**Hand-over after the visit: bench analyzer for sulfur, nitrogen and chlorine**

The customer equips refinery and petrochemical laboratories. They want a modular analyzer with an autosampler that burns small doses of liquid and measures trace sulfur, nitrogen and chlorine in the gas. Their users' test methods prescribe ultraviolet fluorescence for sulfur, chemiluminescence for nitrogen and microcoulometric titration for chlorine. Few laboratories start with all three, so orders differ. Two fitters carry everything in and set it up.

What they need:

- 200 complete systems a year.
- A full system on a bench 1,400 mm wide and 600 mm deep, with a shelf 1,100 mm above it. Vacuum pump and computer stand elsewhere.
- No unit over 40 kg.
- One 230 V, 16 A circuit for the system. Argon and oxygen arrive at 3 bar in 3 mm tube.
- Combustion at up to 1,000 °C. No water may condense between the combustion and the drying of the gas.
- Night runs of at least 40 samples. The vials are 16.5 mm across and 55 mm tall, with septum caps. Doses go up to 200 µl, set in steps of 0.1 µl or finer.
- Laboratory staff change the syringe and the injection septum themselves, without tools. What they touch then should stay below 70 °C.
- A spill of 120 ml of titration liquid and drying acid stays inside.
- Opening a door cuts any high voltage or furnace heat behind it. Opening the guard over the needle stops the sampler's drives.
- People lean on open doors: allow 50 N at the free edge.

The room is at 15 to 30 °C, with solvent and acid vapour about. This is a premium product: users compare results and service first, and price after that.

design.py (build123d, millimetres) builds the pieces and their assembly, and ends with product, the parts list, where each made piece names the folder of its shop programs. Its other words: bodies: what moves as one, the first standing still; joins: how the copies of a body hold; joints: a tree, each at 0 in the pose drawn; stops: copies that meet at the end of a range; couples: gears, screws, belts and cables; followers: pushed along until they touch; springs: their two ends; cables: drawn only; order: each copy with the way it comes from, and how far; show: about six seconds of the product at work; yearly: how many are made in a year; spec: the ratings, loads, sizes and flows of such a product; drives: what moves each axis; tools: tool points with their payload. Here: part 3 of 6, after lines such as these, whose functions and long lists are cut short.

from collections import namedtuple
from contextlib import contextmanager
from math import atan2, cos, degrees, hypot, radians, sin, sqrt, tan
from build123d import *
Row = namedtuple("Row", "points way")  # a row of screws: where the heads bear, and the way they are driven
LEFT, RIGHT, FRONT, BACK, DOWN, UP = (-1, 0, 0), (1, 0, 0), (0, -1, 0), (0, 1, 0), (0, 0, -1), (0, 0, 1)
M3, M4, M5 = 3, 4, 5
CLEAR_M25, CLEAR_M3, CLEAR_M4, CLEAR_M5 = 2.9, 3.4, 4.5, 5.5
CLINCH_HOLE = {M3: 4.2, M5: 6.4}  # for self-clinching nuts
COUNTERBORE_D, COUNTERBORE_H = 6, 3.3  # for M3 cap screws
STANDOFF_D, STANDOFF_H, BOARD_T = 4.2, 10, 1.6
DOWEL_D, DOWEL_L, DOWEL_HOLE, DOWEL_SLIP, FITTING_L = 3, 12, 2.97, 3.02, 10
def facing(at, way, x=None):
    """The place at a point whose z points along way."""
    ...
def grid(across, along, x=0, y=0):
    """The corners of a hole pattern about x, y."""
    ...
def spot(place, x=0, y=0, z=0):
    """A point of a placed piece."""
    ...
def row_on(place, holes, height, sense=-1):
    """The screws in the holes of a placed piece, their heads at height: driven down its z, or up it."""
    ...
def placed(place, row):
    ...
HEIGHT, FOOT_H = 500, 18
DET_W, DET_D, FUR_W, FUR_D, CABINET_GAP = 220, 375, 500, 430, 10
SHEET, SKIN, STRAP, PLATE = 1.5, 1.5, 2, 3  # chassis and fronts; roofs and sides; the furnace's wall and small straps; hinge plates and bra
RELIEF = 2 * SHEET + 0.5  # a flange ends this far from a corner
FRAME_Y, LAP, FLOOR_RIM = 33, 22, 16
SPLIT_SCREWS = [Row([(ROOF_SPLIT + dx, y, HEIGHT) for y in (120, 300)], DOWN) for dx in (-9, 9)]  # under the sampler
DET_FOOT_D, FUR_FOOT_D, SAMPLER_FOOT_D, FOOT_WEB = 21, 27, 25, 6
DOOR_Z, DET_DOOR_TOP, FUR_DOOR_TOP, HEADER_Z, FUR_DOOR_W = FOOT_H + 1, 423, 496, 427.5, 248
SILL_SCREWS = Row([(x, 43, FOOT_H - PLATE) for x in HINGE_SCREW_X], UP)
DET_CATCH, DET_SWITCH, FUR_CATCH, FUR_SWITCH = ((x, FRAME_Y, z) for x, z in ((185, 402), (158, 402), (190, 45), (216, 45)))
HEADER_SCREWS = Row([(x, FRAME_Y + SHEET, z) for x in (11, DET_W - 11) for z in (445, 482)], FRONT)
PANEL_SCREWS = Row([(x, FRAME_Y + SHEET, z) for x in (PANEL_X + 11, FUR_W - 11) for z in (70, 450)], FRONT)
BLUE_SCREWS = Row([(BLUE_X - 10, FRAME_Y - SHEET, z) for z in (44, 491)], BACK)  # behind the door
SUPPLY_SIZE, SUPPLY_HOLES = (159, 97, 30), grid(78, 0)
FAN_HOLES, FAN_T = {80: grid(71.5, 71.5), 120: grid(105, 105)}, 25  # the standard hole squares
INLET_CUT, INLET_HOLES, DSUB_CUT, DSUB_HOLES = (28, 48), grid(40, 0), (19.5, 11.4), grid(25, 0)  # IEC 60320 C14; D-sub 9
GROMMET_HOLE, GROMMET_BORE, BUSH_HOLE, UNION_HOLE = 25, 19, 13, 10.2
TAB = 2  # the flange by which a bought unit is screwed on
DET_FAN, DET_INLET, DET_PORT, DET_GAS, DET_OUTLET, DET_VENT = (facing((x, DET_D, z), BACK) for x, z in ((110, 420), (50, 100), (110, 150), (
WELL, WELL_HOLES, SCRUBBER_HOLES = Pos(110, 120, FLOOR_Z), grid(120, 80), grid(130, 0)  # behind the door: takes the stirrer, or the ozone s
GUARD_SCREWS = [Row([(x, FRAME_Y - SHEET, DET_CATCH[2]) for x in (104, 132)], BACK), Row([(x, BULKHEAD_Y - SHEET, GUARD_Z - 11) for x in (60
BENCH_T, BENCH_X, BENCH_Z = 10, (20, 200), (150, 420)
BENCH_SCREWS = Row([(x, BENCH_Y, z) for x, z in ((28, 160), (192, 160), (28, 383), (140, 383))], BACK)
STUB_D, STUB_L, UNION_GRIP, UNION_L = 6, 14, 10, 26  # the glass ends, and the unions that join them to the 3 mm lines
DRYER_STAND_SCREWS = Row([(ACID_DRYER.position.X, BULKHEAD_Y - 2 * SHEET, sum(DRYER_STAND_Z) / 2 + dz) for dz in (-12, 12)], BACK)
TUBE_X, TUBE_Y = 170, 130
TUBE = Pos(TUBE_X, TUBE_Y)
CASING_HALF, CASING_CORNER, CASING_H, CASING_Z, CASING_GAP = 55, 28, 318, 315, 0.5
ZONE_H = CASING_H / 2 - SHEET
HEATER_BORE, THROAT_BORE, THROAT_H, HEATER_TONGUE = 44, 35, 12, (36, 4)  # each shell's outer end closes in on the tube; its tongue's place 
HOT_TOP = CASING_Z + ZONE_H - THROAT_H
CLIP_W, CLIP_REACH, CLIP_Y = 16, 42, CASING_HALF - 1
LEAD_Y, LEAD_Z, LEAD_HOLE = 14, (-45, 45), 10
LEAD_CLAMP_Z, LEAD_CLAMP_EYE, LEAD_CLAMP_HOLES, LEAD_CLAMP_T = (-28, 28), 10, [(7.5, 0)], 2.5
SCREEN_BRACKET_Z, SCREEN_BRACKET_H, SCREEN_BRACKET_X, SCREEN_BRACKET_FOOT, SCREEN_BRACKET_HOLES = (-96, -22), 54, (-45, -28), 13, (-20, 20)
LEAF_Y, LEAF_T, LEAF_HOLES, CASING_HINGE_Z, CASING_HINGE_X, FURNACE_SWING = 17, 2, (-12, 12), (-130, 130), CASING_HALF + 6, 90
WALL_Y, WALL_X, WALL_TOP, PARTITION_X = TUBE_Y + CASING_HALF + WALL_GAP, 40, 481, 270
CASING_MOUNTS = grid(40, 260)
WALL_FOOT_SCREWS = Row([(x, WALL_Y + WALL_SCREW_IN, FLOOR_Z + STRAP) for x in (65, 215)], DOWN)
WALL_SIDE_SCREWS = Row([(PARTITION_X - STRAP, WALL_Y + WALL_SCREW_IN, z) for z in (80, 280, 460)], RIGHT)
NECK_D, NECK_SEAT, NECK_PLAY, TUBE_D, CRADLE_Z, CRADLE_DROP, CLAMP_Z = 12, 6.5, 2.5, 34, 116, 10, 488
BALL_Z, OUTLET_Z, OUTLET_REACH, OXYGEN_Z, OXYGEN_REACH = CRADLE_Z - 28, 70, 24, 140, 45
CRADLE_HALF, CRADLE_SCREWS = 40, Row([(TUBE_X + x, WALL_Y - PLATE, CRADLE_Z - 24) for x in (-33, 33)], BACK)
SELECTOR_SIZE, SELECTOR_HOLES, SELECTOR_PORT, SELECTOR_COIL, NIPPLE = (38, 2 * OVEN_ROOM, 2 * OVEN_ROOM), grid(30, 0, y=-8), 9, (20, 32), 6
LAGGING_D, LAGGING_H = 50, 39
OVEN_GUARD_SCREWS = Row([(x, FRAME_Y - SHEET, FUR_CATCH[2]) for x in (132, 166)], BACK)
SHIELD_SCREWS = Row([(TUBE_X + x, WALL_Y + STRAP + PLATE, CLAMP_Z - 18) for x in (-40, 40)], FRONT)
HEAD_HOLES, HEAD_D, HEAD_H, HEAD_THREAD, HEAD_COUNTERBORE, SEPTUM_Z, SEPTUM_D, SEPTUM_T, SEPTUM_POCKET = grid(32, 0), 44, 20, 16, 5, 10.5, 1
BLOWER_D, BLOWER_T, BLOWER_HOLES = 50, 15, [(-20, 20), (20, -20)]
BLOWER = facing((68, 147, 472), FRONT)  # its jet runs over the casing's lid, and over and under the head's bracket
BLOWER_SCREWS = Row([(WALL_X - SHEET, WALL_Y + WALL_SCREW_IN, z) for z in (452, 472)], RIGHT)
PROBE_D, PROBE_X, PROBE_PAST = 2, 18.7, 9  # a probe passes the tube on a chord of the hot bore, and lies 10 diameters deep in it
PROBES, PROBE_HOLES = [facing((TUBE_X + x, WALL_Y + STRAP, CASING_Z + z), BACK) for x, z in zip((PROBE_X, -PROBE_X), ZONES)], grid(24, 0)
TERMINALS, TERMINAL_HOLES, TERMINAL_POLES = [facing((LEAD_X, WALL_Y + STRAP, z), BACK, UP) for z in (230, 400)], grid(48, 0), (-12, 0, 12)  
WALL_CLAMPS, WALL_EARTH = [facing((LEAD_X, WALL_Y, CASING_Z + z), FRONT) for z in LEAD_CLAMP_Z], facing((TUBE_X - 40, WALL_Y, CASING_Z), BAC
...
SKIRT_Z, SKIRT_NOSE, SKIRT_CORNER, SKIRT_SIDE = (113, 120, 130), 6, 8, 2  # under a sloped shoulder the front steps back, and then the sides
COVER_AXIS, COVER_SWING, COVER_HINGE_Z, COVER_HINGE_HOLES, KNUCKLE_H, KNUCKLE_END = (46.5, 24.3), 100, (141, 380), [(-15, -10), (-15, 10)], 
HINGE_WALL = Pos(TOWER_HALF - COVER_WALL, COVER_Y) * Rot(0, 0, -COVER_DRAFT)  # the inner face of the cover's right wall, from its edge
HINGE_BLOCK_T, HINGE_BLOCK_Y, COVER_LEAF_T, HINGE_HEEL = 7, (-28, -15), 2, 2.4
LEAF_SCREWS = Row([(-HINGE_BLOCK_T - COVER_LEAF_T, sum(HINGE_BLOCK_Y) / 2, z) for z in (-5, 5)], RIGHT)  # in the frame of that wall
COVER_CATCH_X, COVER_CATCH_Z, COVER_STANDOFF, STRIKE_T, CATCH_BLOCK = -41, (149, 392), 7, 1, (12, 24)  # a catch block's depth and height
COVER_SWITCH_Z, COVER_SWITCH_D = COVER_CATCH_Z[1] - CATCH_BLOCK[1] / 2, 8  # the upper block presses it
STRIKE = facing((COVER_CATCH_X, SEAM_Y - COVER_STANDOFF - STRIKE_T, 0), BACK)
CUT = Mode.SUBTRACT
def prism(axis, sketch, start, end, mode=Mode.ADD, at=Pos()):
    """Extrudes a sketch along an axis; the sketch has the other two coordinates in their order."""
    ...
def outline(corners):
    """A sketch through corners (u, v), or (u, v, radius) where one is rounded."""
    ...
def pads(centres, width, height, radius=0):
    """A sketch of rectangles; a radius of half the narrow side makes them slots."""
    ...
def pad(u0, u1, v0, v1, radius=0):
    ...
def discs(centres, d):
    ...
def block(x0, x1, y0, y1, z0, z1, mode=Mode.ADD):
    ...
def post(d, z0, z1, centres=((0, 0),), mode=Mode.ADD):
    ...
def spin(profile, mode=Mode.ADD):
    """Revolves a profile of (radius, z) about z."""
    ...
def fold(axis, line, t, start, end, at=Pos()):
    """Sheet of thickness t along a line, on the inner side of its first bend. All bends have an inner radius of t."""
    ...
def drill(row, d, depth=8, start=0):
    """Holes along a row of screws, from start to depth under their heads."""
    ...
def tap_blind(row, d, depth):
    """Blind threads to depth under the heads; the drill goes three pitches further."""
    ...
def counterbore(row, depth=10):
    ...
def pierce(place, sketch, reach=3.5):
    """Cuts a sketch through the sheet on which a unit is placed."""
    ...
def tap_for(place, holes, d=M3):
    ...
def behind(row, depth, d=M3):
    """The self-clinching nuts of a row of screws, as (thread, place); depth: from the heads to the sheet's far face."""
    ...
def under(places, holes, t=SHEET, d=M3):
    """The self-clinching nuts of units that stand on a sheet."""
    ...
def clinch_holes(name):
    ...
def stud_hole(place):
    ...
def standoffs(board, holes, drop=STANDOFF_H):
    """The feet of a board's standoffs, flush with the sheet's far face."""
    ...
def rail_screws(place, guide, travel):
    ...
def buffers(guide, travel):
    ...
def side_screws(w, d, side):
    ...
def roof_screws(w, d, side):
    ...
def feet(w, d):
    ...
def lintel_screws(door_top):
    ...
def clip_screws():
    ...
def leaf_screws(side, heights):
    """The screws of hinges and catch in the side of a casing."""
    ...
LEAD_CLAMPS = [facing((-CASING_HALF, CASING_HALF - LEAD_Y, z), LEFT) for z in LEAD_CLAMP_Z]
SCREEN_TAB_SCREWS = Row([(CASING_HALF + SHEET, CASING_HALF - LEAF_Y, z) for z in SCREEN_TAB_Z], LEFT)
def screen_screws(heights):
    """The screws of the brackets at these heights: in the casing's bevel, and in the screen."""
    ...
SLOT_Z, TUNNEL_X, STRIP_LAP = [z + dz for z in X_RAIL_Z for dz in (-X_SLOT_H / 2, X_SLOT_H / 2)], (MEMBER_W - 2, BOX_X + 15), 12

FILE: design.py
def make_housing():
    back, skirt, face = SAMPLER_D - SHEET, DECK_RIM + 2, (HOUSING_Y, HOUSING_Y + SHEET)
    with BuildPart() as housing:
        fold("z", [(0, SAMPLER_D), (0, HOUSING_Y), (SAMPLER_W, HOUSING_Y), (SAMPLER_W, SAMPLER_D)], SHEET, skirt, HOUSING_H - RELIEF)
        fold("x", [(HOUSING_Y, 160), (HOUSING_Y, HOUSING_H), (back, HOUSING_H), (back, HOUSING_H - 16)], SHEET, RELIEF, SAMPLER_W - RELIEF)
        block(0, SAMPLER_W, HOUSING_Y + RELIEF, back - RELIEF, HOUSING_H - SHEET, HOUSING_H)
        for x in (0, SAMPLER_W - SHEET):
            block(x, x + SHEET, HOUSING_Y + RELIEF, SAMPLER_D, 0, HOUSING_H - SHEET - 0.2)
        prism("y", outline([(9, 0), (9, 42, 1), (TUNNEL_X[0], 42), (TUNNEL_X[0], SLOT_Z[0]), (X_SLOT_X[0], SLOT_Z[0], 1), (X_SLOT_X[0], SLOT_Z[3], 1), (X_SLOT_X[1], SLOT_Z[3], 1), (X_SLOT_X[1], SLOT_Z[0], 1),
                            (TUNNEL_X[1], SLOT_Z[0]), (TUNNEL_X[1], 58), (SAMPLER_W - 15, 58, 3), (SAMPLER_W - 15, 0)]), *face, CUT)
        prism("x", pads([(247 + 9.5 * k, 135) for k in range(8)], 5, 37, 1), SAMPLER_W - SHEET, SAMPLER_W, CUT)
        prism("x", pad(257, 303, -5, 48, 1), SAMPLER_W - SHEET, SAMPLER_W, CUT)
        for row in HOUSING_SCREWS:
            drill(row, CLEAR_M3)
        clinch_holes("Housing")
    return housing.part


def housing_strip(z0, z1):
    """Spot-welded behind the housing's face; the two strips part its opening into two slots and the tray's tunnel."""
    with BuildPart() as strip:
        block(X_SLOT_X[0] - STRIP_LAP, X_SLOT_X[1] + STRIP_LAP, HOUSING_Y + SHEET, HOUSING_Y + 2 * SHEET, z0, z1)
    return strip.part


def make_slot_strip():
    return housing_strip(*SLOT_Z[1:3])


def make_tunnel_strip():
    return housing_strip(TUNNEL_H, SLOT_Z[0])


def make_sampler_back():
    with BuildPart() as back:
        block(SHEET + 0.3, SAMPLER_W - SHEET - 0.3, SAMPLER_D - SHEET, SAMPLER_D, 0, HOUSING_H - 1)
        drill(BACK_SCREWS, CLEAR_M3)
        pierce(SAMPLER_INLET, pads([(0, 0)], *INLET_CUT, 2))
        clinch_holes("Sampler back")
        stud_hole(SAMPLER_EARTH)
        prism("y", pads([(110 + 12 * k, 70) for k in range(14)], 5, 50, 2.5), SAMPLER_D - SHEET, SAMPLER_D, CUT)
    return back.part


# Sampler: X and Y axes
def motor_holes(place):
    """The face of a NEMA 17 motor."""
    pierce(place, discs([(0, 0)], PILOT_D + 0.4))
    pierce(place, discs(NEMA17_HOLES, CLEAR_M3))


def motor_slots(place):
    """A NEMA 17 face that can slide to tension its belt."""
    pierce(place, pads([(0, 0)], PILOT_D + 0.4 + 2 * BELT_TENSION, PILOT_D + 0.4, PILOT_D), 4)
    pierce(place, pads(NEMA17_HOLES, CLEAR_M3 + 2 * BELT_TENSION, CLEAR_M3, CLEAR_M3), 4)


def make_x_frame():
    with BuildPart() as frame:
        fold("x", [(X_FRAME_Y, X_FRAME_TOP), (X_FRAME_Y, DECK_T), (X_FRAME_Y + 26, DECK_T)], FRAME_T, 36, 400)
        prism("y", outline([(40, 50), (7, 80, 5), (7, X_FRAME_TOP, 3), (40, X_FRAME_TOP)]), X_FRAME_Y, X_FRAME_Y + FRAME_T)
        prism("y", pads([X_FRAME_WINDOW], 44, 36, 6), X_FRAME_Y, X_FRAME_Y + FRAME_T, CUT)
        drill(X_FRAME_SCREWS, CLEAR_M3)
        for place in X_BLOCKS:
            drill(rail_screws(place, MGN12, X_RANGE), M3)
        tap_for(X_BLOCKS[1], buffers(MGN12, X_RANGE))
        tap_for(X_SENSOR, SENSOR_HOLES)
        drill(SHELF_SCREWS, M3)
        drill(row_on(X_IDLER, [(0, 0)], FRAME_T), M4)
        drill(standoffs(DRIVER_BOARD, DRIVER_BOARD_HOLES), STANDOFF_D)
        motor_slots(X_MOTOR)
    return frame.part


def block_screws(place, guide, length):
    """The screws that hold a plate on a rail's block; their tips stay 0.5 off the floor of its threads."""
    return row_on(place, guide.holes, guide.height - guide.depth + 0.5 + length)


def grip_screws(place):
    return row_on(place, GRIP_HOLES, GRIP_T - COUNTERBORE_H)


X_FLAG_PIN = facing((NEEDLE_X + X_FLAG[0], X_CARRIAGE_Y - 4, X_FLAG[1]), BACK)
Y_FLAG_PIN = Y_SENSOR * Pos(0, 0, 4)

def make_x_carriage():
    x0, x1, face, tip = NEEDLE_X - X_CARRIAGE_W / 2, NEEDLE_X + X_CARRIAGE_W / 2, X_CARRIAGE_Y - X_CARRIAGE_T, NEEDLE_Y + SPINE_Y + SPINE_T
    with BuildPart() as carriage:
        block(x0, x1, face, X_CARRIAGE_Y, *X_CARRIAGE_Z)
        for z in X_RAIL_Z:
            block(x0, x1, tip, face, z - TONGUE_H / 2, z + TONGUE_H / 2)
        prism("y", pad(LOOP_X - CHANNEL_W / 2, LOOP_X + CHANNEL_W / 2, CHANNEL_Z, X_CARRIAGE_Z[1], CHANNEL_R), tip, face, CUT)
        for place in X_BLOCKS:
            counterbore(block_screws(place, MGN12, 6))
        tap_blind(Row([spot(TOWER, *p) for p in TONGUE_SCREWS.points], BACK), M4, 18)
        drill(grip_screws(X_GRIP), M3, 14)
        drill(row_on(X_FLAG_PIN, [(0, 0)], 4), DOWEL_HOLE, X_CARRIAGE_T)
        tap_blind(CABLE_ARM_SCREWS, M3, 11)
    return carriage.part


def make_cable_arm():
    """Carries the tower's flat cable over the X frame; on it the cable is folded at 45 degrees to run along the rails."""
    x0, x1, y0, notch, half = LOOP_X - CLAMP_W / 2, LOOP_X + CLAMP_W / 2, RISER_Y - 0.5, CLAMP_GROOVE[0] / 2, CLAMP_W / 2 + 1
    with BuildPart() as arm:
        prism("z", outline([(x0, y0, 2), (LOOP_X - notch, y0, 1), (LOOP_X - notch, y0 + 10, 1), (LOOP_X + notch, y0 + 10, 1), (LOOP_X + notch, y0, 1), (x1, y0, 2), (x1, LOOP_Y - half - 4),
                            (ARM_END, LOOP_Y - half), (ARM_END, LOOP_Y + half, 2), (x0, LOOP_Y + half, 2)]), X_CARRIAGE_Z[1], ARM_TOP)
        drill(CABLE_ARM_SCREWS, CLEAR_M3)
        clinch_holes("Cable arm")
    return arm.part


def make_cable_guard():
    """Covers the flat cable in the tongue's channel and up the carriage's face, so that it meets no edge of the slot, and clamps it on the arm."""
    (groove, depth), face, under, top = CLAMP_GROOVE, RISER_Y - 2, CHANNEL_Z + RIBBON_T + 0.1, ARM_TOP + CLAMP_T
    back, nose = RISER_Y - RIBBON_T / 2 - 0.05, NEEDLE_Y + SPINE_Y + SPINE_T + 6
    with BuildPart() as guard:
        prism("z", pad(LOOP_X - CLAMP_W / 2, LOOP_X + CLAMP_W / 2, face, face + 22, 1), ARM_TOP, top)
        block(LOOP_X - groove / 2, LOOP_X + groove / 2, back, face + 22, ARM_TOP, ARM_TOP + depth, CUT)
        prism("x", outline([(nose, under, 1.5), (back, under, 3.5), (back, ARM_TOP), (face, ARM_TOP), (face, under + 2, 2), (nose, under + 2)]), LOOP_X - CHANNEL_W / 2 + 1, LOOP_X + CHANNEL_W / 2 - 1)
        drill(CABLE_ARM_SCREWS, CLEAR_M3)
    return guard.part


def make_cable_clamp():
    """A bridge that presses the flat cable over its whole width."""
    groove, depth = CLAMP_GROOVE
    with BuildPart() as clamp:
        prism("z", pads([(0, 0)], CLAMP_W, CLAMP_L, 1), 0, CLAMP_T)
        prism("z", pads([(0, 0)], groove, CLAMP_L), 0, depth, CUT)
        post(CLEAR_M3, 0, CLAMP_T, CLAMP_HOLES, CUT)
    return clamp.part


def make_cable_shelf():
    """The flat cable's lower run rolls out on it, and is clamped at its left end."""
    y = X_FRAME_Y + FRAME_T
    with BuildPart() as shelf:
        fold("x", [(y, SHELF_Z + 20), (y, SHELF_Z), (LOOP_Y + CLAMP_W / 2 + 2, SHELF_Z)], SHEET, *SHELF_X)
        clinch_holes("Cable shelf")
        drill(SHELF_SCREWS, CLEAR_M3)
    return shelf.part


def make_belt_grip():
    """The belt is pushed in sideways; only its back passes between the ribs, and its teeth catch in the grooves."""
    slot_depth = BELT_W + 0.5
    with BuildPart() as grip:
        prism("z", pad(-12, 12, -4.5, GRIP_RISE + 3.5, 1), 0, GRIP_T)
        prism("z", pads([(0, GRIP_RISE)], 26, BELT_T + 0.2), GRIP_T - slot_depth, GRIP_T, CUT)
        prism("z", pads([(TOOTH_PITCH * k, GRIP_RISE) for k in range(-5, 6)], TOOTH_W, BELT_T + 2 * TOOTH_H + 0.1), GRIP_T - slot_depth, GRIP_T, CUT)
        counterbore(row_on(Pos(), GRIP_HOLES, GRIP_T - COUNTERBORE_H))
    return grip.part


def make_y_motor_bracket():
    x = Y_BRACKET_X + FRAME_T
    with BuildPart() as bracket:
        fold("y", [(x, Y_BELT_Z + 23), (x, DECK_T), (6, DECK_T)], FRAME_T, Y_MOTOR_Y - 23, Y_MOTOR_Y + 23)
        motor_holes(Y_MOTOR)
        drill(Y_MOTOR_FOOT, CLEAR_M3)
    return bracket.part


def make_y_idler_bracket():
    with BuildPart() as bracket:
        fold("y", [(Y_BRACKET_X, Y_BELT_Z + 9), (Y_BRACKET_X, DECK_T), (Y_BRACKET_X + 20, DECK_T)], FRAME_T, Y_IDLER_Y - 13, Y_IDLER_Y + 13)
        drill(row_on(Y_IDLER, [(0, 0)], FRAME_T), M4, FRAME_T)
        prism("z", pads([p[:2] for p in Y_IDLER_FOOT.points], CLEAR_M3, CLEAR_M3 + 2 * BELT_TENSION, CLEAR_M3), 0, DECK_T + FRAME_T, CUT)
    return bracket.part


def make_tray():
    (x0, x1), (y0, y1), (e0, e1) = TRAY_X, TRAY_Y, (EAR_Y - EAR_W / 2, EAR_Y + EAR_W / 2)
    with BuildPart() as tray:
        prism("z", outline([(x0, y0, 2), (x1, y0, 2), (x1, y1, 2), (x0, y1, 2), (x0, e1, 6), (Y_BRACKET_X, e1), (Y_BRACKET_X, e0), (x0, e0, 6)]), TRAY_Z, TRAY_TOP)
        for place in Y_BLOCKS:
            counterbore(block_screws(place, MGN9, 6))
        post(DOWEL_HOLE, TRAY_Z, TRAY_TOP, [*RACK_PINS, (Y_SENSOR.position.X, Y_BLOCK_Y)], CUT)
        tap_blind(grip_screws(Y_GRIP), M3, 14)
    return tray.part


def make_rack():
    top = TRAY_TOP + RACK_H
    with BuildPart() as rack:
        fold("x", [(RACK_Y[0], TRAY_TOP), (RACK_Y[0], top), (RACK_Y[1], top), (RACK_Y[1], TRAY_TOP)], RACK_T, *RACK_X)
        post(VIAL_D + 0.5, top - RACK_T, top, VIALS, CUT)
        post(RINSE_D + 0.5, top - RACK_T, top, RINSE_VIALS, CUT)
        prism("y", pads([(NEEDLE_X - 1, TRAY_TOP + 18)], 8, 28, 4), RACK_Y[0], RACK_Y[0] + RACK_T, CUT)
    return rack.part


def make_rack_floor():
    y0, y1 = RACK_Y[0] + RACK_T, RACK_Y[1] - RACK_T
    with BuildPart() as floor:
        fold("x", [(y0, TRAY_TOP + 14), (y0, TRAY_TOP), (y1, TRAY_TOP), (y1, TRAY_TOP + 14)], RACK_T, *RACK_X)
        prism("y", pads([(NEEDLE_X - 1, TRAY_TOP + 18)], 8, 28, 4), y0, y0 + RACK_T, CUT)
        post(DOWEL_D + 0.3, TRAY_TOP, TRAY_TOP + RACK_T, RACK_PINS[:1], CUT)
        prism("z", pads(RACK_PINS[1:], DOWEL_D + 2.3, DOWEL_D + 0.3, DOWEL_D), TRAY_TOP, TRAY_TOP + RACK_T, CUT)
    return floor.part


# Tower
def tower_side():
    """The outline of the left side wall, its bend included."""
    return [(SEAM_Y, TOWER_BOTTOM), (NOTCH_Y, TOWER_BOTTOM), (NOTCH_Y, TOWER_STEP), (TOWER_BACK, TOWER_STEP), (TOWER_BACK, TOWER_TOP), (SEAM_Y, TOWER_TOP)]


def make_tower_shell():
    x, far, back, top, step = TOWER_HALF, SHEET + 0.2 - TOWER_HALF, TOWER_BACK - RELIEF, TOWER_TOP - RELIEF, TOWER_STEP + RELIEF
    with BuildPart() as shell:
        prism("x", outline([(SEAM_Y, TOWER_BOTTOM), (NOTCH_Y, TOWER_BOTTOM), (NOTCH_Y, step), (back, step), (back, top), (SEAM_Y, top)]), x - SHEET, x)
        fold("y", [(x, top - 10), (x, TOWER_TOP), (far, TOWER_TOP)], SHEET, SEAM_Y, back)
        fold("y", [(x, step + 10), (x, TOWER_STEP), (far, TOWER_STEP)], SHEET, NOTCH_Y + 2, back)
        fold("z", [(x, back - 10), (x, TOWER_BACK), (far, TOWER_BACK)], SHEET, step, top)
        block(far, x - RELIEF, back, TOWER_BACK, TOWER_TOP - SHEET, TOWER_TOP)
        block(far, x - RELIEF, TOWER_BACK - SHEET, TOWER_BACK, TOWER_STEP, TOWER_TOP - SHEET - 0.2)
        drill(SHELL_SCREWS[1], CLEAR_M3)
    return shell.part


def cover_hinge_screws(z):
    return Row([(COVER_AXIS[0] + x, SEAM_Y + SHEET, z + dz) for x, dz in COVER_HINGE_HOLES], FRONT)


def make_tower_front():
    """The left wall, the panel behind the syringe, and a flange inside the shell that ties the hinges' side to the spine."""
    x, right, top, slot = -TOWER_HALF, TOWER_HALF - SHEET, TOWER_TOP - SHEET - 0.2, HOLDER_HALF + 2
    with BuildPart() as front:
        fold("z", [(x, NOTCH_Y), (x, SEAM_Y), (right - RELIEF, SEAM_Y)], SHEET, TOWER_BOTTOM, top)
        fold("z", [(slot, SEAM_Y), (right, SEAM_Y), (right, NOTCH_Y - 4)], SHEET, TOWER_BOTTOM, TOWER_TOP - RELIEF)
        prism("x", outline([(max(y, SEAM_Y + RELIEF), z) for y, z in tower_side()]), x, x + SHEET)
        prism("y", outline([(-slot, 0), (slot, 0), (slot, SLOT_STEP), (SLOT_RIGHT, SLOT_STEP), (SLOT_RIGHT, SLOT_TOP, 2), (-slot, SLOT_TOP, 2)]), SEAM_Y, SEAM_Y + SHEET, CUT)
        y0, y1 = (SPINE_Y + (SPINE_T + side * TOWER_TAB[1]) / 2 for side in (-1, 1))
        block(x, x + SHEET, y0 - SHEET, y1 + SHEET, TOWER_BOTTOM, TOWER_BOTTOM + RELIEF, CUT)
        fold("y", [(x, TOWER_BOTTOM + 10), (x, TOWER_BOTTOM), (x + TOWER_TAB[0], TOWER_BOTTOM)], SHEET, y0, y1)
        for row in (*SHELL_SCREWS, TOWER_TAB_SCREW):
            drill(row, CLEAR_M3)
        drill(Row([(COVER_CATCH_X, SEAM_Y, COVER_SWITCH_Z)], BACK), COVER_SWITCH_D + 0.2)
        for z in COVER_HINGE_Z:
            drill(cover_hinge_screws(z), CLEAR_M3)
        clinch_holes("Tower front")
    return front.part


def cover_section(z, inset, rear, set_back=False, set_in=False):
    """The cover's plan at a height, from y = rear forward: drafted sides, round corners and a crowned front. The skirt is set back, and lower down set in."""
    lean = tan(radians(COVER_DRAFT))
    half = TOWER_HALF - SKIRT_SIDE * set_in - inset
    belly = COVER_Y - COVER_BELLY + (max(z, SKIRT_Z[2]) - COVER_BELLY_Z) ** 2 / (2 * COVER_SWEEP) + inset
    side = lambda y: half - (COVER_Y - y) * lean
    slope = 2 * atan2(COVER_CROWN, half)  # of the crown at its ends, where the wall is as thick as elsewhere
    nose, shoulder = belly + SKIRT_NOSE * set_back, belly + COVER_CROWN + SKIRT_CORNER * set_back - inset * (1 - (1 - sin(slope)) / cos(slope))
    with BuildSketch(Plane.XY.offset(z), mode=Mode.PRIVATE) as section:
        with BuildLine():
            Polyline((-side(shoulder), shoulder), (-side(rear), rear), (side(rear), rear), (side(shoulder), shoulder))
            ThreePointArc((side(shoulder), shoulder), (0, nose), (-side(shoulder), shoulder))
        make_face()
        fillet(section.vertices().sort_by(Axis.Y)[:2], COVER_CORNER - inset)
    return section.sketch.face()


def cover_body(inset=0, rear=COVER_Y, bottom=TOWER_BOTTOM):
    """The solid inside the cover's outer face, or inset from it."""
    lean, top = tan(radians(COVER_DRAFT)), TOWER_TOP - inset
    low, waist, high = (z + 0.3 * inset for z in SKIRT_Z)
    skirt = [cover_section(z, inset, rear, *steps) for z, *steps in ((bottom, True, True), (low, True, True), (waist, True, False), (high, False, False))]
    with BuildPart(mode=Mode.PRIVATE) as body:
        loft(skirt, ruled=True)
        loft([cover_section(z, inset, rear) for z in (high, 230, 330, TOWER_TOP + 8)])
        split(bisect_by=Plane((0, COVER_Y, top), z_dir=(0, -lean, 1)), keep=Keep.BOTTOM)
        crown = body.faces().sort_by(Axis.Z)[-1]
        fillet([e for e in crown.edges() if e.center().Y < rear - 0.1], COVER_BROW - inset)
    return body.part


def make_tower_cover():
    with BuildPart() as cover:
        add(cover_body())
        add(cover_body(COVER_WALL, COVER_Y + 5, TOWER_BOTTOM - 5), mode=CUT)
    return cover.part


def make_hinge_block():
    """Solvent-welded to the cover's right wall, it takes the screws of a hinge's leaf."""
    with BuildPart() as pad_block:
        block(-HINGE_BLOCK_T, 0, *HINGE_BLOCK_Y, -KNUCKLE_H / 2, KNUCKLE_H / 2)
        drill(LEAF_SCREWS, M3, COVER_LEAF_T + HINGE_BLOCK_T)
    return pad_block.part


def make_catch_block():
    """Solvent-welded to the cover's left wall; z = 0 is the height of its strike."""
    (depth, height), back = CATCH_BLOCK, STRIKE.position.Y
    wall = lambda y: (COVER_WALL - TOWER_HALF + (COVER_Y - y) * tan(radians(COVER_DRAFT)), y)
    with BuildPart() as catch:
        prism("z", outline([wall(back), wall(back - depth), (COVER_CATCH_X + 5, back - depth, 2), (COVER_CATCH_X + 5, back)]), -0.75 * height, 0.25 * height)
        tap_blind(row_on(STRIKE, [(0, 0)], 0), M3, 5)
    return catch.part


def make_spine():
    half, back = TOWER_HALF - SHEET, SPINE_Y + SPINE_T
    with BuildPart() as spine:
        prism("y", outline([(-half, TOWER_BOTTOM + SHEET, 2), (half - SHEET, TOWER_BOTTOM + SHEET), (half - SHEET, Z_MOTOR_Z - 5), (-half, Z_MOTOR_Z - 5)]), SPINE_Y, back)
        prism("y", pad(SCREW_X - NUT_ARM_W / 2 - 1.5, SCREW_X + NUT_ARM_W / 2 + 1.5, NUT_ARM_Z[0] + Z_RANGE[0] - 5, NUT_ARM_Z[1] + 5, 4.5), SPINE_Y, back, CUT)
        prism("y", discs([SPINE_CABLE_HOLE], BUSH_HOLE), SPINE_Y, back, CUT)
        drill(TONGUE_SCREWS, CLEAR_M4)
        drill(rail_screws(Z_BLOCK, MGN12, Z_RANGE), M3, 10)
        drill(Z_BRACKET_SCREWS, M3, 10)
        for place, holes in ((Z_BLOCK, buffers(MGN12, Z_RANGE)), (Z_SENSOR, SENSOR_HOLES), (JUNCTION, JUNCTION_HOLES), (SPINE_CLAMP, CLAMP_HOLES)):
            tap_for(place, holes)
        for row, depth in zip((*SHELL_SCREWS, TOWER_TAB_SCREW), (8, 9.5, 8)):
            tap_blind(row, M3, depth)
    return spine.part


def make_z_motor_bracket():
    y = SPINE_Y + SPINE_T
    with BuildPart() as bracket:
        fold("x", [(y, Z_MOTOR_Z - 30), (y, Z_MOTOR_Z), (Z_SCREW_Y + 23, Z_MOTOR_Z)], FRAME_T, SCREW_X - 23, SCREW_X + 23)
        motor_holes(Z_MOTOR)
        drill(Z_BRACKET_SCREWS, CLEAR_M3)
    return bracket.part


Z_FLAG_PIN, PLUNGER_FLAG_PIN = Z_SENSOR * Pos(0, 0, 5), PLUNGER_SENSOR * Pos(0, 0, 4)


def make_z_carriage():
    with BuildPart() as carriage:
        block(-CARRIAGE_HALF, CARRIAGE_HALF, CARRIAGE_Y, CARRIAGE_Y + CARRIAGE_T, *CARRIAGE_Z)
        counterbore(block_screws(Z_BLOCK, MGN12, 8))
        counterbore(HOLDER_SCREWS)
        drill(HOLDER_DOWELS, DOWEL_HOLE, CARRIAGE_T, -1)
        drill(NUT_ARM_SCREWS, CLEAR_M3)
        drill(rail_screws(PLUNGER_BLOCK, MGN9, PLUNGER_RANGE), M3, 12)
        tap_for(PLUNGER_BLOCK, buffers(MGN9, PLUNGER_RANGE))
        tap_for(PLUNGER_SENSOR, SENSOR_HOLES)
        tap_blind(HEAD_SCREWS, M3, 12)
        drill(row_on(Z_FLAG_PIN, [(0, 0)], 0, 1), DOWEL_HOLE, 20)
    return carriage.part


def make_nut_arm():
    with BuildPart() as arm:
        block(SCREW_X - NUT_ARM_W / 2, SCREW_X + NUT_ARM_W / 2, CARRIAGE_Y + CARRIAGE_T, Z_SCREW_Y + 13, *NUT_ARM_Z)
        drill(row_on(Z_NUT, [(0, 0)], 0), 10.5, 10)
        drill(row_on(Z_NUT, Z_NUT_HOLES, 0), CLEAR_M3, 10)
        tap_blind(NUT_ARM_SCREWS, M3, 18)
    return arm.part


def make_carriage_head():
    """Carries the plunger's motor and the upper seat of the foot's spring."""
    x, back, front, step = LONG_ROD[0], CARRIAGE_Y + CARRIAGE_T, PLUNGER_SCREW_Y - 16, SEAT_Y + STRAP + 0.5
    with BuildPart() as head:
        prism("z", outline([(x - 5, step, 2), (x + 10, step), (x + 16, front), (SCREW_X + 16, front, 2), (SCREW_X + 16, back, 2), (x - 5, back, 2)]), CARRIAGE_Z[1], CARRIAGE_Z[1] + HEAD_T)
        pierce(PLUNGER_MOTOR, discs([(0, 0)], PILOT_D + 0.3), HEAD_T)
        pierce(PLUNGER_MOTOR, discs(NEMA11_HOLES, CLEAR_M25), HEAD_T)
        drill(SEAT_SCREWS, M3)
        drill(HEAD_SCREWS, CLEAR_M3)
    return head.part


def make_spring_seat():
    (x, y), top = LONG_ROD, CARRIAGE_Z[1] + HEAD_T
    with BuildPart() as seat:
        fold("x", [(y - 5, SPRING_TOP), (SEAT_Y, SPRING_TOP), (SEAT_Y, top), (SEAT_SCREWS.points[1][1] + 5, top)], STRAP, x - 5, x + 5)
        post(ROD_D + 0.4, SPRING_TOP, SPRING_TOP + STRAP, [LONG_ROD], CUT)
        drill(SEAT_SCREWS, CLEAR_M3)
    return seat.part


SLIDER_SCREWS = block_screws(PLUNGER_BLOCK, MGN9, 16)


def make_plunger_slider():
    back, slot = CARRIAGE_Y - MGN9.height, SYRINGE_D / 2 + 0.1
    front, under = back - SLIDER_T, PLUNGER_Z - ARM_H / 2
    with BuildPart() as slider:
        prism("z", outline([(-29, front), (36, front), (36, back + 3), (15.5, back + 3), (12.5, back, 4.5), (-29, back)]), PLUNGER_Z - SLIDER_H / 2, PLUNGER_Z + SLIDER_H / 2)
        prism("z", outline([(-8, -6), (9, -6), (9, front, 4.5), (16, front), (16, back), (-16, back), (-16, front), (-8, front, 4.5)]), under, under + ARM_H)
        prism("z", pad(-slot, slot, -20, slot, slot), under, under + BUTTON_H, CUT)
        drill(BUTTON_SCREW, M3, 8)
        drill(SLIDER_SCREWS, CLEAR_M3, SLIDER_T)
        drill(row_on(PLUNGER_NUT, [(0, 0)], 0), 8.2, SLIDER_H)
        drill(row_on(PLUNGER_NUT, PLUNGER_NUT_HOLES, 0), CLEAR_M3, SLIDER_H)
        drill(row_on(PLUNGER_FLAG_PIN, [(0, 0)], 0, 1), DOWEL_HOLE, 20)
    return slider.part


def make_holder_arm():
    with BuildPart() as arm:
        block(-HOLDER_HALF, HOLDER_HALF, HOLDER_Y[1], CARRIAGE_Y, CARRIAGE_Z[0], SYRINGE_Z[1])
        tap_blind(BED_SCREWS, M3, 21)
        tap_blind(FORK_SCREWS, M3, 9)
        tap_blind(HOLDER_SCREWS, M3, 14)
        left, right = [(x, z) for x, _, z in HOLDER_DOWELS.points]
        prism("y", discs([left], DOWEL_SLIP), CARRIAGE_Y - DOWEL_DEPTH, CARRIAGE_Y, CUT)
        prism("y", pads([right], DOWEL_SLOT_L, DOWEL_SLIP, DOWEL_SLIP), CARRIAGE_Y - DOWEL_DEPTH, CARRIAGE_Y, CUT)
    return arm.part


def make_syringe_holder():
    """The barrel lies on a rib, whose flanks line the clamp blocks up; the foot's rods run in the ledge under the pocket."""
    (face, back), r = HOLDER_Y, SYRINGE_D / 2
    with BuildPart() as holder:
        block(-HOLDER_HALF, HOLDER_HALF, face, back, HOLDER_BOTTOM, HOLDER_TOP)
        block(-r, r, r, face, HOLDER_BOTTOM, HOLDER_TOP)
        prism("y", pad(-2 * HOLDER_HALF, POCKET_X, *POCKET_Z, 4.2), POCKET_Y, back, CUT)
        post(ROD_D + 0.2, HOLDER_BOTTOM, POCKET_Z[0] + 1, [LONG_ROD, SHORT_ROD], CUT)
        post(SPRING_D + 0.7, POCKET_Z[1], HOLDER_TOP, [LONG_ROD], CUT)
        counterbore(BED_SCREWS, back)
        tap_blind(JAW_KNOBS, M3, 17)
    return holder.part


def make_clamp_block():
    """A pair guides the barrel and carries its flange; other pairs fit other syringes. A fingernail in the recess lifts it off."""
    width, length, depth = JAW_RECESS
    with BuildPart() as jaw:
        block(-JAW_W / 2, JAW_W / 2, JAW_FACE, HOLDER_Y[0], HOLDER_BOTTOM, HOLDER_TOP)
        prism("y", pads([(0, JAW_RECESS_Z)], width, length, width), JAW_FACE, JAW_FACE + depth, CUT)
        for z, d in ((JAW_KNOB_Z, CLEAR_M3), (LATCH_SCREW_Z, M3)):
            prism("y", discs([(0, z)], d), JAW_FACE, HOLDER_Y[0], CUT)
    return jaw.part


def make_latch_bar():
    """Its pad presses the barrel on the rib. With both screws eased it drops off the left one, and hangs on the right."""
    r, face = CLEAR_M3 / 2, JAW_FACE - STRAP
    gate = outline([(-JAW_X - r, LATCH_SCREW_Z), (r - JAW_X, LATCH_SCREW_Z), (2 * r - JAW_X, LATCH_Z[1]), (-JAW_X - r, LATCH_Z[1])])
    with BuildPart() as bar:
        prism("y", pad(-LATCH_HALF, LATCH_HALF, *LATCH_Z, 2), face, JAW_FACE)
        prism("y", discs(grid(2 * JAW_X, 0, y=LATCH_SCREW_Z), CLEAR_M3), face, JAW_FACE, CUT)
        prism("y", gate, face, JAW_FACE, CUT)
    return bar.part


def make_flange_fork():
    with BuildPart() as fork:
        prism("z", pad(-8, 8, -4, FORK_SCREWS.points[1][1] + 5, 1), SYRINGE_Z[1], SYRINGE_Z[1] + STRAP)
        prism("z", pad(-2.5, 2.5, -10, 2.5, 2.5), SYRINGE_Z[1], SYRINGE_Z[1] + STRAP, CUT)
        drill(FORK_SCREWS, CLEAR_M3)
    return fork.part


def make_vial_foot():
    with BuildPart() as foot:
        prism("z", outline([(-6, -6, 1), (6, -6, 1), (6, 19, 1), (-16, 19, 3.5), (-16, 12, 3.5)]), FOOT_Z, FOOT_Z + FOOT_T)
        post(FOOT_RECESS[0], FOOT_Z + FOOT_T - FOOT_RECESS[1], FOOT_Z + FOOT_T, mode=CUT)  # takes the barrel's end when the needle is deepest
        post(ROD_D + 0.1, FOOT_Z, FOOT_Z + FOOT_T, [LONG_ROD, SHORT_ROD], CUT)
        prism("z", pad(-1.1, 1.1, -10, 1.1, 1.1), FOOT_Z, FOOT_Z + FOOT_T, CUT)  # open to the front, so that the needle comes out with its syringe
    return foot.part


def rod(d, length, lead_in=0):
    with BuildPart() as pin:
        post(d, 0, length)
        if lead_in:
            chamfer(pin.edges().filter_by(GeomType.CIRCLE), lead_in)
    return pin.part


def ring(bore, d, length):
    with BuildPart() as sleeve:
        post(d, 0, length)
        post(bore, 0, length, mode=CUT)
    return sleeve.part


def make_long_rod():
    return rod(ROD_D, LONG_ROD_L)


def make_short_rod():
    return rod(ROD_D, SHORT_ROD_L)


def make_foot_spring():
    return ring(SPRING_D - 2 * SPRING_WIRE, SPRING_D, SPRING_L)


# Sheet under 3 mm isn't tapped: it carries self-clinching nuts
def floor_nuts(w, d):
    return behind(Row([(x, y, FOOT_H) for x, y in feet(w, d)], UP), SHEET) + behind(SILL_SCREWS, PLATE + SHEET)


def cover_nuts(w, d, front):
    rows = [screws(w, d, side) for screws in (side_screws, roof_screws) for side in (-1, 1)]
    return [(size, place) for row in rows for size, place in behind(row, SKIN + SHEET) if (place.position.Y < d / 2) == front]


def frame_nuts(w, d, catch):
    return cover_nuts(w, d, True) + behind(Row([catch], BACK), SHEET)


def deck_nuts():
    low = Row(BACK_SCREWS.points[::2], FRONT)
    rows = ([(row, SHEET) for row in (MEMBER_SCREWS, BOX_SCREWS, *HOUSING_SCREWS, low)] + [(row, FRAME_T) for row in (X_FRAME_SCREWS, Y_MOTOR_FOOT, Y_IDLER_FOOT)]
            + [(rail_screws(place, MGN9, Y_RANGE), MGN9.grip) for place in Y_BLOCKS] + [(Row([(x, y, 0) for x, y in SAMPLER_FEET], UP), 0)])
    return [nut for row, grip in rows for nut in behind(row, grip + DECK_T)] + under(Y_BLOCKS[1:], buffers(MGN9, Y_RANGE), DECK_T) + under([Y_SENSOR], SENSOR_HOLES, DECK_T)

PARTITION_UNITS = [
    ("Relay", RELAYS, RELAY_HOLES), ("Contactor", [CONTACTOR], SWITCHGEAR_HOLES), ("Limiter", [LIMITER], SWITCHGEAR_HOLES), ("Flow controller", FLOW_CONTROLLERS, FLOW_HOLES),
    ("Valve", VALVES, VALVE_HOLES), ("Change-over valve", [CHANGE_OVER], VALVE_HOLES), ("Relief valve", [RELIEF_VALVE], VALVE_HOLES), ("Pressure sensor", [PRESSURE_SENSOR], VALVE_HOLES),
    ("Gas filter", [GAS_FILTER], GAS_FILTER_HOLES),
]
INLET_HEAD = TUBE * Pos(0, 0, CLAMP_Z)
NUTS = {
    "Detector floor": floor_nuts(DET_W, DET_D) + under([WELL], WELL_HOLES, d=M5) + under([WELL], SCRUBBER_HOLES),
    "Detector frame": frame_nuts(DET_W, DET_D, DET_CATCH) + behind(lintel_screws(DET_DOOR_TOP), PLATE + SHEET) + behind(GUARD_SCREWS[0], 2 * SHEET),
    "Detector back": cover_nuts(DET_W, DET_D, False) + under([DET_INLET], INLET_HOLES),
    "Bulkhead": behind(BENCH_SCREWS, BENCH_T + SHEET) + behind(GUARD_SCREWS[1], 2 * SHEET) + behind(DRYER_STAND_SCREWS, 3 * SHEET),
    "Header": behind(HEADER_SCREWS, 2 * SHEET),
    "Furnace floor": floor_nuts(FUR_W, FUR_D) + behind(WALL_FOOT_SCREWS, STRAP + SHEET),
    "Furnace frame": frame_nuts(FUR_W, FUR_D, FUR_CATCH) + behind(BLUE_SCREWS, 2 * SHEET) + behind(OVEN_GUARD_SCREWS, 2 * SHEET),
    "Furnace back": cover_nuts(FUR_W, FUR_D, False) + under([FUR_INLET], INLET_HOLES),
    "Lintel beam": behind(lintel_screws(FUR_DOOR_TOP), PLATE + SHEET + STRAP),
    "Front panel": behind(PANEL_SCREWS, 2 * SHEET),
    "Partition": (behind(WALL_SIDE_SCREWS, STRAP + SHEET) + [nut for row in SPLIT_SCREWS for nut in behind(row, SKIN + SHEET)] + under([DRYER], DRYER_HOLES)
                  + [nut for _, places, holes in PARTITION_UNITS for nut in under(places, holes)]),
    "Furnace wall": ([nut for row in (CRADLE_SCREWS, SHIELD_SCREWS) for nut in behind(row, PLATE + STRAP)] + under(PROBES, PROBE_HOLES, STRAP) + under(TERMINALS, TERMINAL_HOLES, STRAP)
                     + under(WALL_CLAMPS, LEAD_CLAMP_HOLES, STRAP) + behind(BLOWER_SCREWS, SHEET + STRAP)),
    "Blower bracket": under([BLOWER], BLOWER_HOLES),
    "Head bracket": under([INLET_HEAD], HEAD_HOLES, PLATE),
    "Casing": (behind(Row([(x, 0, z) for x, z in CASING_MOUNTS], BACK), SHEET) + behind(leaf_screws(-1, CASING_HINGE_Z), LEAF_T + SHEET) + behind(leaf_screws(1, [0]), LEAF_T + SHEET)
               + [nut for row in (*clip_screws(), screen_screws(SCREEN_BRACKET_Z)[0], SCREEN_TAB_SCREWS) for nut in behind(row, 2 * SHEET)] + under(LEAD_CLAMPS, LEAD_CLAMP_HOLES)),
    "Heat screen": behind(screen_screws(SCREEN_BRACKET_Z)[1], 2 * SHEET),
    "Deck": deck_nuts(),
    "Control box": behind(BOX_FOOT_SCREW, DECK_T + SHEET),
    "Cable arm": under([ARM_CLAMP], CLAMP_HOLES, STRAP),
    "Cable shelf": under([SHELF_CLAMP], CLAMP_HOLES),
    "Housing": behind(Row(BACK_SCREWS.points[1::2], FRONT), 2 * SHEET),
    "Sampler back": under([SAMPLER_INLET], INLET_HOLES),
    "Tower front": behind(Row([(COVER_CATCH_X, SEAM_Y, z) for z in COVER_CATCH_Z], BACK), SHEET),
}


# Bought parts; a unit's mounting face is z = 0. Fasteners, guides, steppers, fans, inlets and 24 V supplies have their catalogue sizes.
def shank(d, length):
    return [(d / 2, 0), (d / 2, 0.12 * d - length), (0.38 * d, -length), (0, -length)]


def hexagon(across, centre=(0, 0)):
    with BuildSketch(mode=Mode.PRIVATE) as sketch:
        with Locations(centre):
            RegularPolygon(across / 2, 6, major_radius=False)
    return sketch.sketch


def make_pan_screw(length, d=M3):
    r, height = {M3: (2.8, 2.4), M4: (4, 3.1)}[d]
    with BuildPart() as screw:
        spin([(0, height), (0.6 * r, height), (r, 0.45 * height), (r, 0), *shank(d, length)])
        prism("z", pads([(0, 0)], d, 0.7) + pads([(0, 0)], 0.7, d), 0.45 * height, height, CUT)
    return screw.part


def make_cap_screw(d, length):
    head, key = {2.5: (4.5, 2), M3: (5.5, 2.5), M4: (7, 3), M5: (8.5, 4)}[d]
    with BuildPart() as screw:
        spin([(0, d), (0.45 * head, d), (head / 2, 0.9 * d), (head / 2, 0), *shank(d, length)])
        prism("z", hexagon(key), 0.45 * d, d, CUT)
    return screw.part


def make_thumb_screw(length):
    with BuildPart() as screw:
        spin([(0, 4), (2.5, 4), (3.5, 5), (5, 5), (5.5, 4.5), (5.5, 2), (3, 2), (3, 0), *shank(M3, length)])
    return screw.part


def make_latch_knob():
    d, height, lobes = LATCH_KNOB
    with BuildPart() as knob:
        spin([(0, height), (d / 2 - 0.8, height), (d / 2, height - 0.8), (d / 2, 1.5), (4, 1.5), (4, 0), *shank(M3, 8)])
        post(4, 1.5, height, [(at.position.X, at.position.Y) for at in PolarLocations(d / 2 + 0.3, lobes).local_locations], CUT)
    return knob.part


def make_latch_pad():
    width, length, thick = LATCH_PAD
    with BuildPart() as cushion:
        prism("y", pads([(0, sum(LATCH_Z) / 2)], width, length, 1), JAW_FACE, JAW_FACE + thick)
    return cushion.part


def make_set_screw(length):
    with BuildPart() as screw:
        spin([(0, 0), *shank(M3, length)])
        prism("z", hexagon(1.5), -1.5, 0, CUT)
    return screw.part


def make_nut(d, across, height):
    with BuildPart() as nut:
        prism("z", hexagon(across), 0, height)
        post(d, 0, height, mode=CUT)
    return nut.part


def make_clinch_nut(d, body, height):
    with BuildPart() as nut:
        post(body, 0, height)
        post(CLINCH_HOLE[d], -0.9, 0)
        post(d, -0.9, height, mode=CUT)
    return nut.part


def make_o_ring(bore, cord=2):
    with BuildPart() as seal:
        Torus((bore + cord) / 2, cord / 2)
    return seal.part


def make_foot(d, height):
    with BuildPart() as foot:
        spin([(1.7, 0), (d / 2, 0), (d / 2 - 1.5, -height, 2), (5, -height), (5, -FOOT_WEB), (1.7, -FOOT_WEB)])
    return foot.part


def stud_unit(d, height):
    with BuildPart() as unit:
        spin([(0, height), (d / 2 - 0.5, height), (d / 2, height - 0.5), (d / 2, 0), *shank(M3, 4)])
    return unit.part


def make_door_catch():
    return stud_unit(14, FRAME_Y - SHEET)


def make_buffer():
    return stud_unit(BUFFER_D, BUFFER_H)


def make_cover_catch():
    return stud_unit(9, COVER_STANDOFF)


def make_cover_switch():
    r = COVER_SWITCH_D / 2
    with BuildPart() as switch:
        spin([(0, -12), (r, -12), (r, 0), (r + 1, 0), (r + 1, 3), (2, 3), (2, COVER_STANDOFF + STRIKE_T), (0, COVER_STANDOFF + STRIKE_T)])
    return switch.part


def make_cover_strike():
    return stud_unit(8, STRIKE_T)


def make_cover_hinge_base():
    """About the hinge's axis; the leaf's heel meets the web between the arms, and the cover's edge stays free."""
    panel, half, end = SEAM_Y - COVER_AXIS[1], KNUCKLE_H / 2, KNUCKLE_H / 2 + KNUCKLE_END
    with BuildPart() as base:
        block(-19, -11, -7, panel, -end, end)
        for z0, z1 in ((-end, -half), (half, end)):
            prism("z", outline([(-12, -7), (-3.5, -7), (0, -2.5), (0, 1), (-12, 1)]) + discs([(0, 0)], 5), z0, z1)
        prism("z", pad(-5.5, -HINGE_HEEL, 4.3, 13), -half, half, at=Rot(0, 0, COVER_SWING))
        post(2.5, -half, half)
        drill(Row([(x, panel, z) for x, z in COVER_HINGE_HOLES], FRONT), M3, 7)
    return base.part


def make_cover_hinge_leaf():
    """It is cranked round its block."""
    wall, half, (front, back), face = Pos(*COVER_AXIS).inverse() * HINGE_WALL, KNUCKLE_H / 2 - 0.1, HINGE_BLOCK_Y, -HINGE_BLOCK_T - COVER_LEAF_T
    with BuildPart() as leaf:
        prism("z", outline([(face, front + 1), (-HINGE_BLOCK_T, front + 1), (-HINGE_BLOCK_T, back), (-1, back), (-1, -6), (-4, -6), (-4, back + COVER_LEAF_T), (face, back + COVER_LEAF_T, 1)]), -half, half, at=wall)
        prism("z", pad(-HINGE_HEEL, 1, 0, 6.5) + discs([(0, 0)], 2 * HINGE_HEEL), -half, half)
        post(2.6, -half, half, mode=CUT)
        drill(placed(wall, LEAF_SCREWS), CLEAR_M3)
    return leaf.part


def casing_leaf(side):
    x = CASING_HALF - CASING_HINGE_X
    prism("x", pad(*sorted((2 * side, 24 * side)), -18, 18), x, x + LEAF_T)
    prism("x", discs([(side * LEAF_Y, z) for z in LEAF_HOLES], CLEAR_M3), x, x + LEAF_T, CUT)
    return outline([(x + 1, 2 * side), (0, -2 * side), (2, 2 * side), (x + 1, 7 * side)]) + discs([(0, 0)], 6)


def make_casing_hinge_base():
    """About the hinge's axis; its lugs stop the other leaf at a right angle."""
    with BuildPart() as base:
        knuckle = casing_leaf(1) + pad(0, 8, CASING_HALF - CASING_HINGE_X + LEAF_T, 0)
        for z0, z1 in ((-18, -9), (9, 18)):
            prism("z", knuckle, z0, z1)
        post(3, -9, 9)
    return base.part


def make_casing_hinge_leaf():
    with BuildPart() as leaf:
        prism("z", casing_leaf(-1), -8.9, 8.9)
        post(3.1, -9, 9, mode=CUT)
    return leaf.part


def make_casing_catch():
    with BuildPart() as catch:
        block(-LEAF_T, 0, 0, 24, -18, 18)
        block(-12, 0, 0, 9, -18, 18)
        prism("x", discs([(LEAF_Y, z) for z in LEAF_HOLES], CLEAR_M3), -LEAF_T, 0, CUT)
    return catch.part


def make_heater():
    """Half a cylinder of fibre round a coil, in the casing's frame. A throat closes its outer end round the tube, and a tongue and a groove close the split."""
    split_y, half, axis, (at, size) = CASING_HALF - CASING_GAP, ZONE_H / 2, [(0, CASING_HALF)], HEATER_TONGUE
    with BuildPart() as heater:
        post(2 * CASING_HALF - 7, -half, half, axis)
        block(-10, 10, SHEET, 10, 6 - half, half - 6)
        block(-60, 60, split_y, 120, -half, half, CUT)
        block(at - size / 2, at + size / 2, split_y, split_y + size, 1 - half, half - 1)
        prism("z", pads([(-at, split_y)], size + 1.5, 2 * size), -half, half, CUT)
        post(HEATER_BORE, -half, half - THROAT_H, axis, CUT)
        post(THROAT_BORE, -half, half, axis, CUT)
        prism("y", discs([(PROBE_X, 0)], PROBE_D + 0.4), 0, CASING_HALF, CUT)
        prism("y", pads(grid(2 * CASING_HALF, 0), 2 * (CASING_HALF - CLIP_REACH + 0.2), CLIP_W + 2), CLIP_Y - SHEET, split_y, CUT)
    return heater.part


def make_lead_bush():
    r = LEAD_HOLE / 2 - 0.1
    with BuildPart() as bush:
        spin([(3.5, -2.5), (r, -2.5), (r, 0), (6.5, 0), (6.5, 2.5), (3.5, 2.5)])
    return bush.part


def make_lead_clamp():
    """Its eye grips two sleeved cores."""
    eye = [(0, LEAD_CLAMP_EYE)]
    with BuildPart() as clamp:
        block(-4, 11, -4, 4, 0, LEAD_CLAMP_T)
        prism("y", discs(eye, 8) + pad(-4, 4, 0, LEAD_CLAMP_EYE), -4, 4)
        prism("y", discs(eye, 5.2), -4, 4, CUT)
        post(CLEAR_M3, 0, LEAD_CLAMP_T, LEAD_CLAMP_HOLES, CUT)
    return clamp.part


def make_quartz_tube():
    """Argon and the sample go down the inner tube. Oxygen comes in under the furnace, and rises in a pipe to the top of the outer one."""
    neck, r, top, riser = NECK_D / 2, TUBE_D / 2, CLAMP_Z + NECK_SEAT - NECK_PLAY, [(-10.5, 0)]
    with BuildPart() as tube:
        spin([(3, BALL_Z - 6), (5, BALL_Z - 6), (8, BALL_Z), (neck, BALL_Z + 6), (neck, CRADLE_Z), (10, CRADLE_Z), (r, CRADLE_Z + 14, 10), (r, HOT_TOP, 6), (neck, HOT_TOP), (neck, top), (neck - 1.5, top),
              (neck - 1.5, 310), (neck, 310), (neck, HOT_TOP - 2), (r - 2, HOT_TOP - 2, 4), (r - 2, CRADLE_Z + 15, 8), (8, CRADLE_Z + 2), (3, CRADLE_Z + 2)])
        prism("x", discs([(0, OXYGEN_Z)], STUB_D), -OXYGEN_REACH, -7)
        post(5, OXYGEN_Z, HOT_TOP - 25, riser)
        prism("x", discs([(0, OXYGEN_Z)], 3), -OXYGEN_REACH, -8.5, CUT)
        post(2.5, OXYGEN_Z, HOT_TOP - 25, riser, CUT)
    return tube.part


def make_ball_socket():
    arm = OUTLET_Z - BALL_Z
    with BuildPart() as socket:
        spin([(8, 0), (11, 0), (9, -9), (4, -12), (4, arm - 4), (0, arm - 4), (0, arm - 2), (2, arm - 2), (2, -6), (5, -6)])
        prism("x", discs([(0, arm)], STUB_D), 2.2, OUTLET_REACH)
        prism("x", discs([(0, arm)], 3), 0, OUTLET_REACH, CUT)
    return socket.part


def make_reducing_union():
    """z = 0 is the end of the glass."""
    with BuildPart() as union:
        prism("z", hexagon(12), -UNION_GRIP, UNION_L - UNION_GRIP)
        post(STUB_D, -UNION_GRIP, 0, mode=CUT)
        post(2, 0, UNION_L - UNION_GRIP, mode=CUT)
    return union.part


def make_check_valve():
    """z = 0 is the end of the glass; gas passes toward it only."""
    with BuildPart() as valve:
        add(make_reducing_union())
        prism("z", discs([(0, 0)], 16) - discs([(0, 0)], 2), 2, 12)
    return valve.part


def make_tube_lagging():
    """Lies round the tube between casing and cradle; its slot passes the oxygen arm."""
    with BuildPart() as sleeve:
        add(ring(THROAT_BORE, LAGGING_D, LAGGING_H))
        prism("x", pad(-3.5, 3.5, -10, OXYGEN_Z - CRADLE_Z + 3.5, 3.5), -LAGGING_D, 0, CUT)
    return sleeve.part


def make_blower():
    """It draws through its face and blows toward +x."""
    r = BLOWER_D / 2
    with BuildPart() as blower:
        prism("z", discs([(0, 0)], BLOWER_D) + pad(0, r + 1, 5, r) + discs(BLOWER_HOLES, 9), 0, BLOWER_T)
        prism("z", discs([(0, 0)], BLOWER_D - 4) + pad(0, r + 1, 6, r - 1), 1, BLOWER_T - 1, CUT)
        post(32, 1, BLOWER_T, mode=CUT)
        post(20, 0, BLOWER_T - 3)
        post(CLEAR_M3, 0, BLOWER_T, BLOWER_HOLES, CUT)
    return blower.part


def make_thermocouple():
    with BuildPart() as probe:
        tab(PROBE_HOLES, 32, 12)
        post(10, 0, 20)
        post(PROBE_D, TUBE_Y - PROBE_PAST - WALL_Y - STRAP, 0)
    return probe.part


def make_fitting():
    with BuildPart() as fitting:
        prism("z", hexagon(8), 0, 11)
        post(M5, -FITTING_L, 0)
        post(2, -FITTING_L, 11, mode=CUT)
    return fitting.part


def make_orifice_tee():
    """What the orifice doesn't draw leaves by the branch, so the furnace stays at room pressure."""
    with BuildPart() as tee:
        add(make_fitting())
        prism("x", hexagon(7, (0, 6)), 2, 12)
        prism("x", discs([(0, 6)], 1.8), 0, 12, CUT)
    return tee.part


def tab(holes, width, height, hole=CLEAR_M3):
    prism("z", pads([(0, 0)], width, height, 1.5), 0, TAB)
    post(hole, 0, TAB, holes, CUT)


def boxed(holes, flange, body, height, terminals=()):
    """A unit in a case on a flange, with terminals (x, y) on its top."""
    with BuildPart() as unit:
        tab(holes, *flange)
        prism("z", pads([(0, 0)], *body, 2), 0, height - 4 * bool(terminals))
        if terminals:
            prism("z", pads(terminals, 9, 9), height - 4, height)
    return unit.part


def column(holes, flange, d, length):
    """A tube along y in two clips on a strip."""
    with BuildPart() as unit:
        tab(holes, *flange)
        prism("y", discs([(0, d / 2 + 6)], d), -length / 2, length / 2)
        prism("y", discs([(0, d / 2 + 6)], 7), -length / 2 - NIPPLE, length / 2 + NIPPLE)
        prism("z", pads(grid(0, length * 0.6), min(d * 0.7, flange[0]), 8), 0, d / 2 + 6)
    return unit.part


def make_power_supply():
    length, width, height = SUPPLY_SIZE
    with BuildPart() as supply:
        prism("z", pads([(0, 0)], length, width), 0, height)
        block(length / 2 - 14, length / 2, -width / 2 + 2, width / 2 - 2, height - 12, height, CUT)
        prism("z", pads([(-8, 10 * k) for k in range(-4, 5)], 120, 4), height - 1, height, CUT)
        post(M3, 0, 6, SUPPLY_HOLES, CUT)
    return supply.part


def make_fan(size):
    """On the inner face of a rear panel."""
    with BuildPart() as fan:
        prism("z", pads([(0, 0)], size, size, 4), -FAN_T, 0)
        post(size - 4, -FAN_T, 0, mode=CUT)
        post(size * 0.4, 2 - FAN_T, -2)
        for k in range(7):
            prism("x", outline([(-size / 10, -21), (2 - size / 10, -21), (size / 10, -5), (size / 10 - 2, -5)]), size * 0.15, size * 0.45, at=Rot(0, 0, k * 360 / 7))
        for turn in (0, 90):
            prism("z", pads([(0, 0)], size - 2, 4), -FAN_T, 3 - FAN_T, at=Rot(0, 0, turn))
        post(4.4, -FAN_T, 0, FAN_HOLES[size], CUT)
    return fan.part


def make_mains_inlet():
    with BuildPart() as inlet:
        tab(INLET_HOLES, 48, 54)
        prism("z", pads([(0, 0)], INLET_CUT[0] - 0.6, INLET_CUT[1] - 0.6, 2), -45, 0)
        prism("z", outline([(-12, -20), (12, -20), (12, -9), (7, -4), (-7, -4), (-12, -9)]), -16, TAB, CUT)
        prism("z", pads([(-7, -14), (7, -14), (0, -10)], 2, 4), -16, -2)
        prism("z", pads([(0, 12)], 20, 13, 1), TAB, TAB + 3)
    return inlet.part


def make_serial_socket():
    with BuildPart() as socket:
        tab(DSUB_HOLES, 31, 12.5)
        prism("z", pads([(0, 0)], DSUB_CUT[0] - 0.6, DSUB_CUT[1] - 0.6, 2), -10, 0)
        prism("z", outline([(-8.5, 4, 1.5), (8.5, 4, 1.5), (7.2, -4, 1.5), (-7.2, -4, 1.5)]), TAB, TAB + 4)
    return socket.part


def make_grommet():
    r, bore = GROMMET_HOLE / 2, GROMMET_BORE / 2
    with BuildPart() as grommet:
        spin([(bore, 2), (r + 1.5, 2), (r + 1.5, 0), (r, 0), (r, -SHEET), (r + 1, -SHEET), (r, -4), (bore, -4)])
    return grommet.part


def make_spill_grommet():
    """Its rim keeps what is spilt on the deck out of the hole over the inlet."""
    r, top = DECK_HOLE / 2, DECK_T + SPILL_RIM
    with BuildPart() as grommet:
        spin([(r - 3, top), (r + 2, top, 1), (r + 2, DECK_T), (r, DECK_T), (r, 0), (r + 1, 0), (r, -2.5), (r - 3, -2.5)])
    return grommet.part
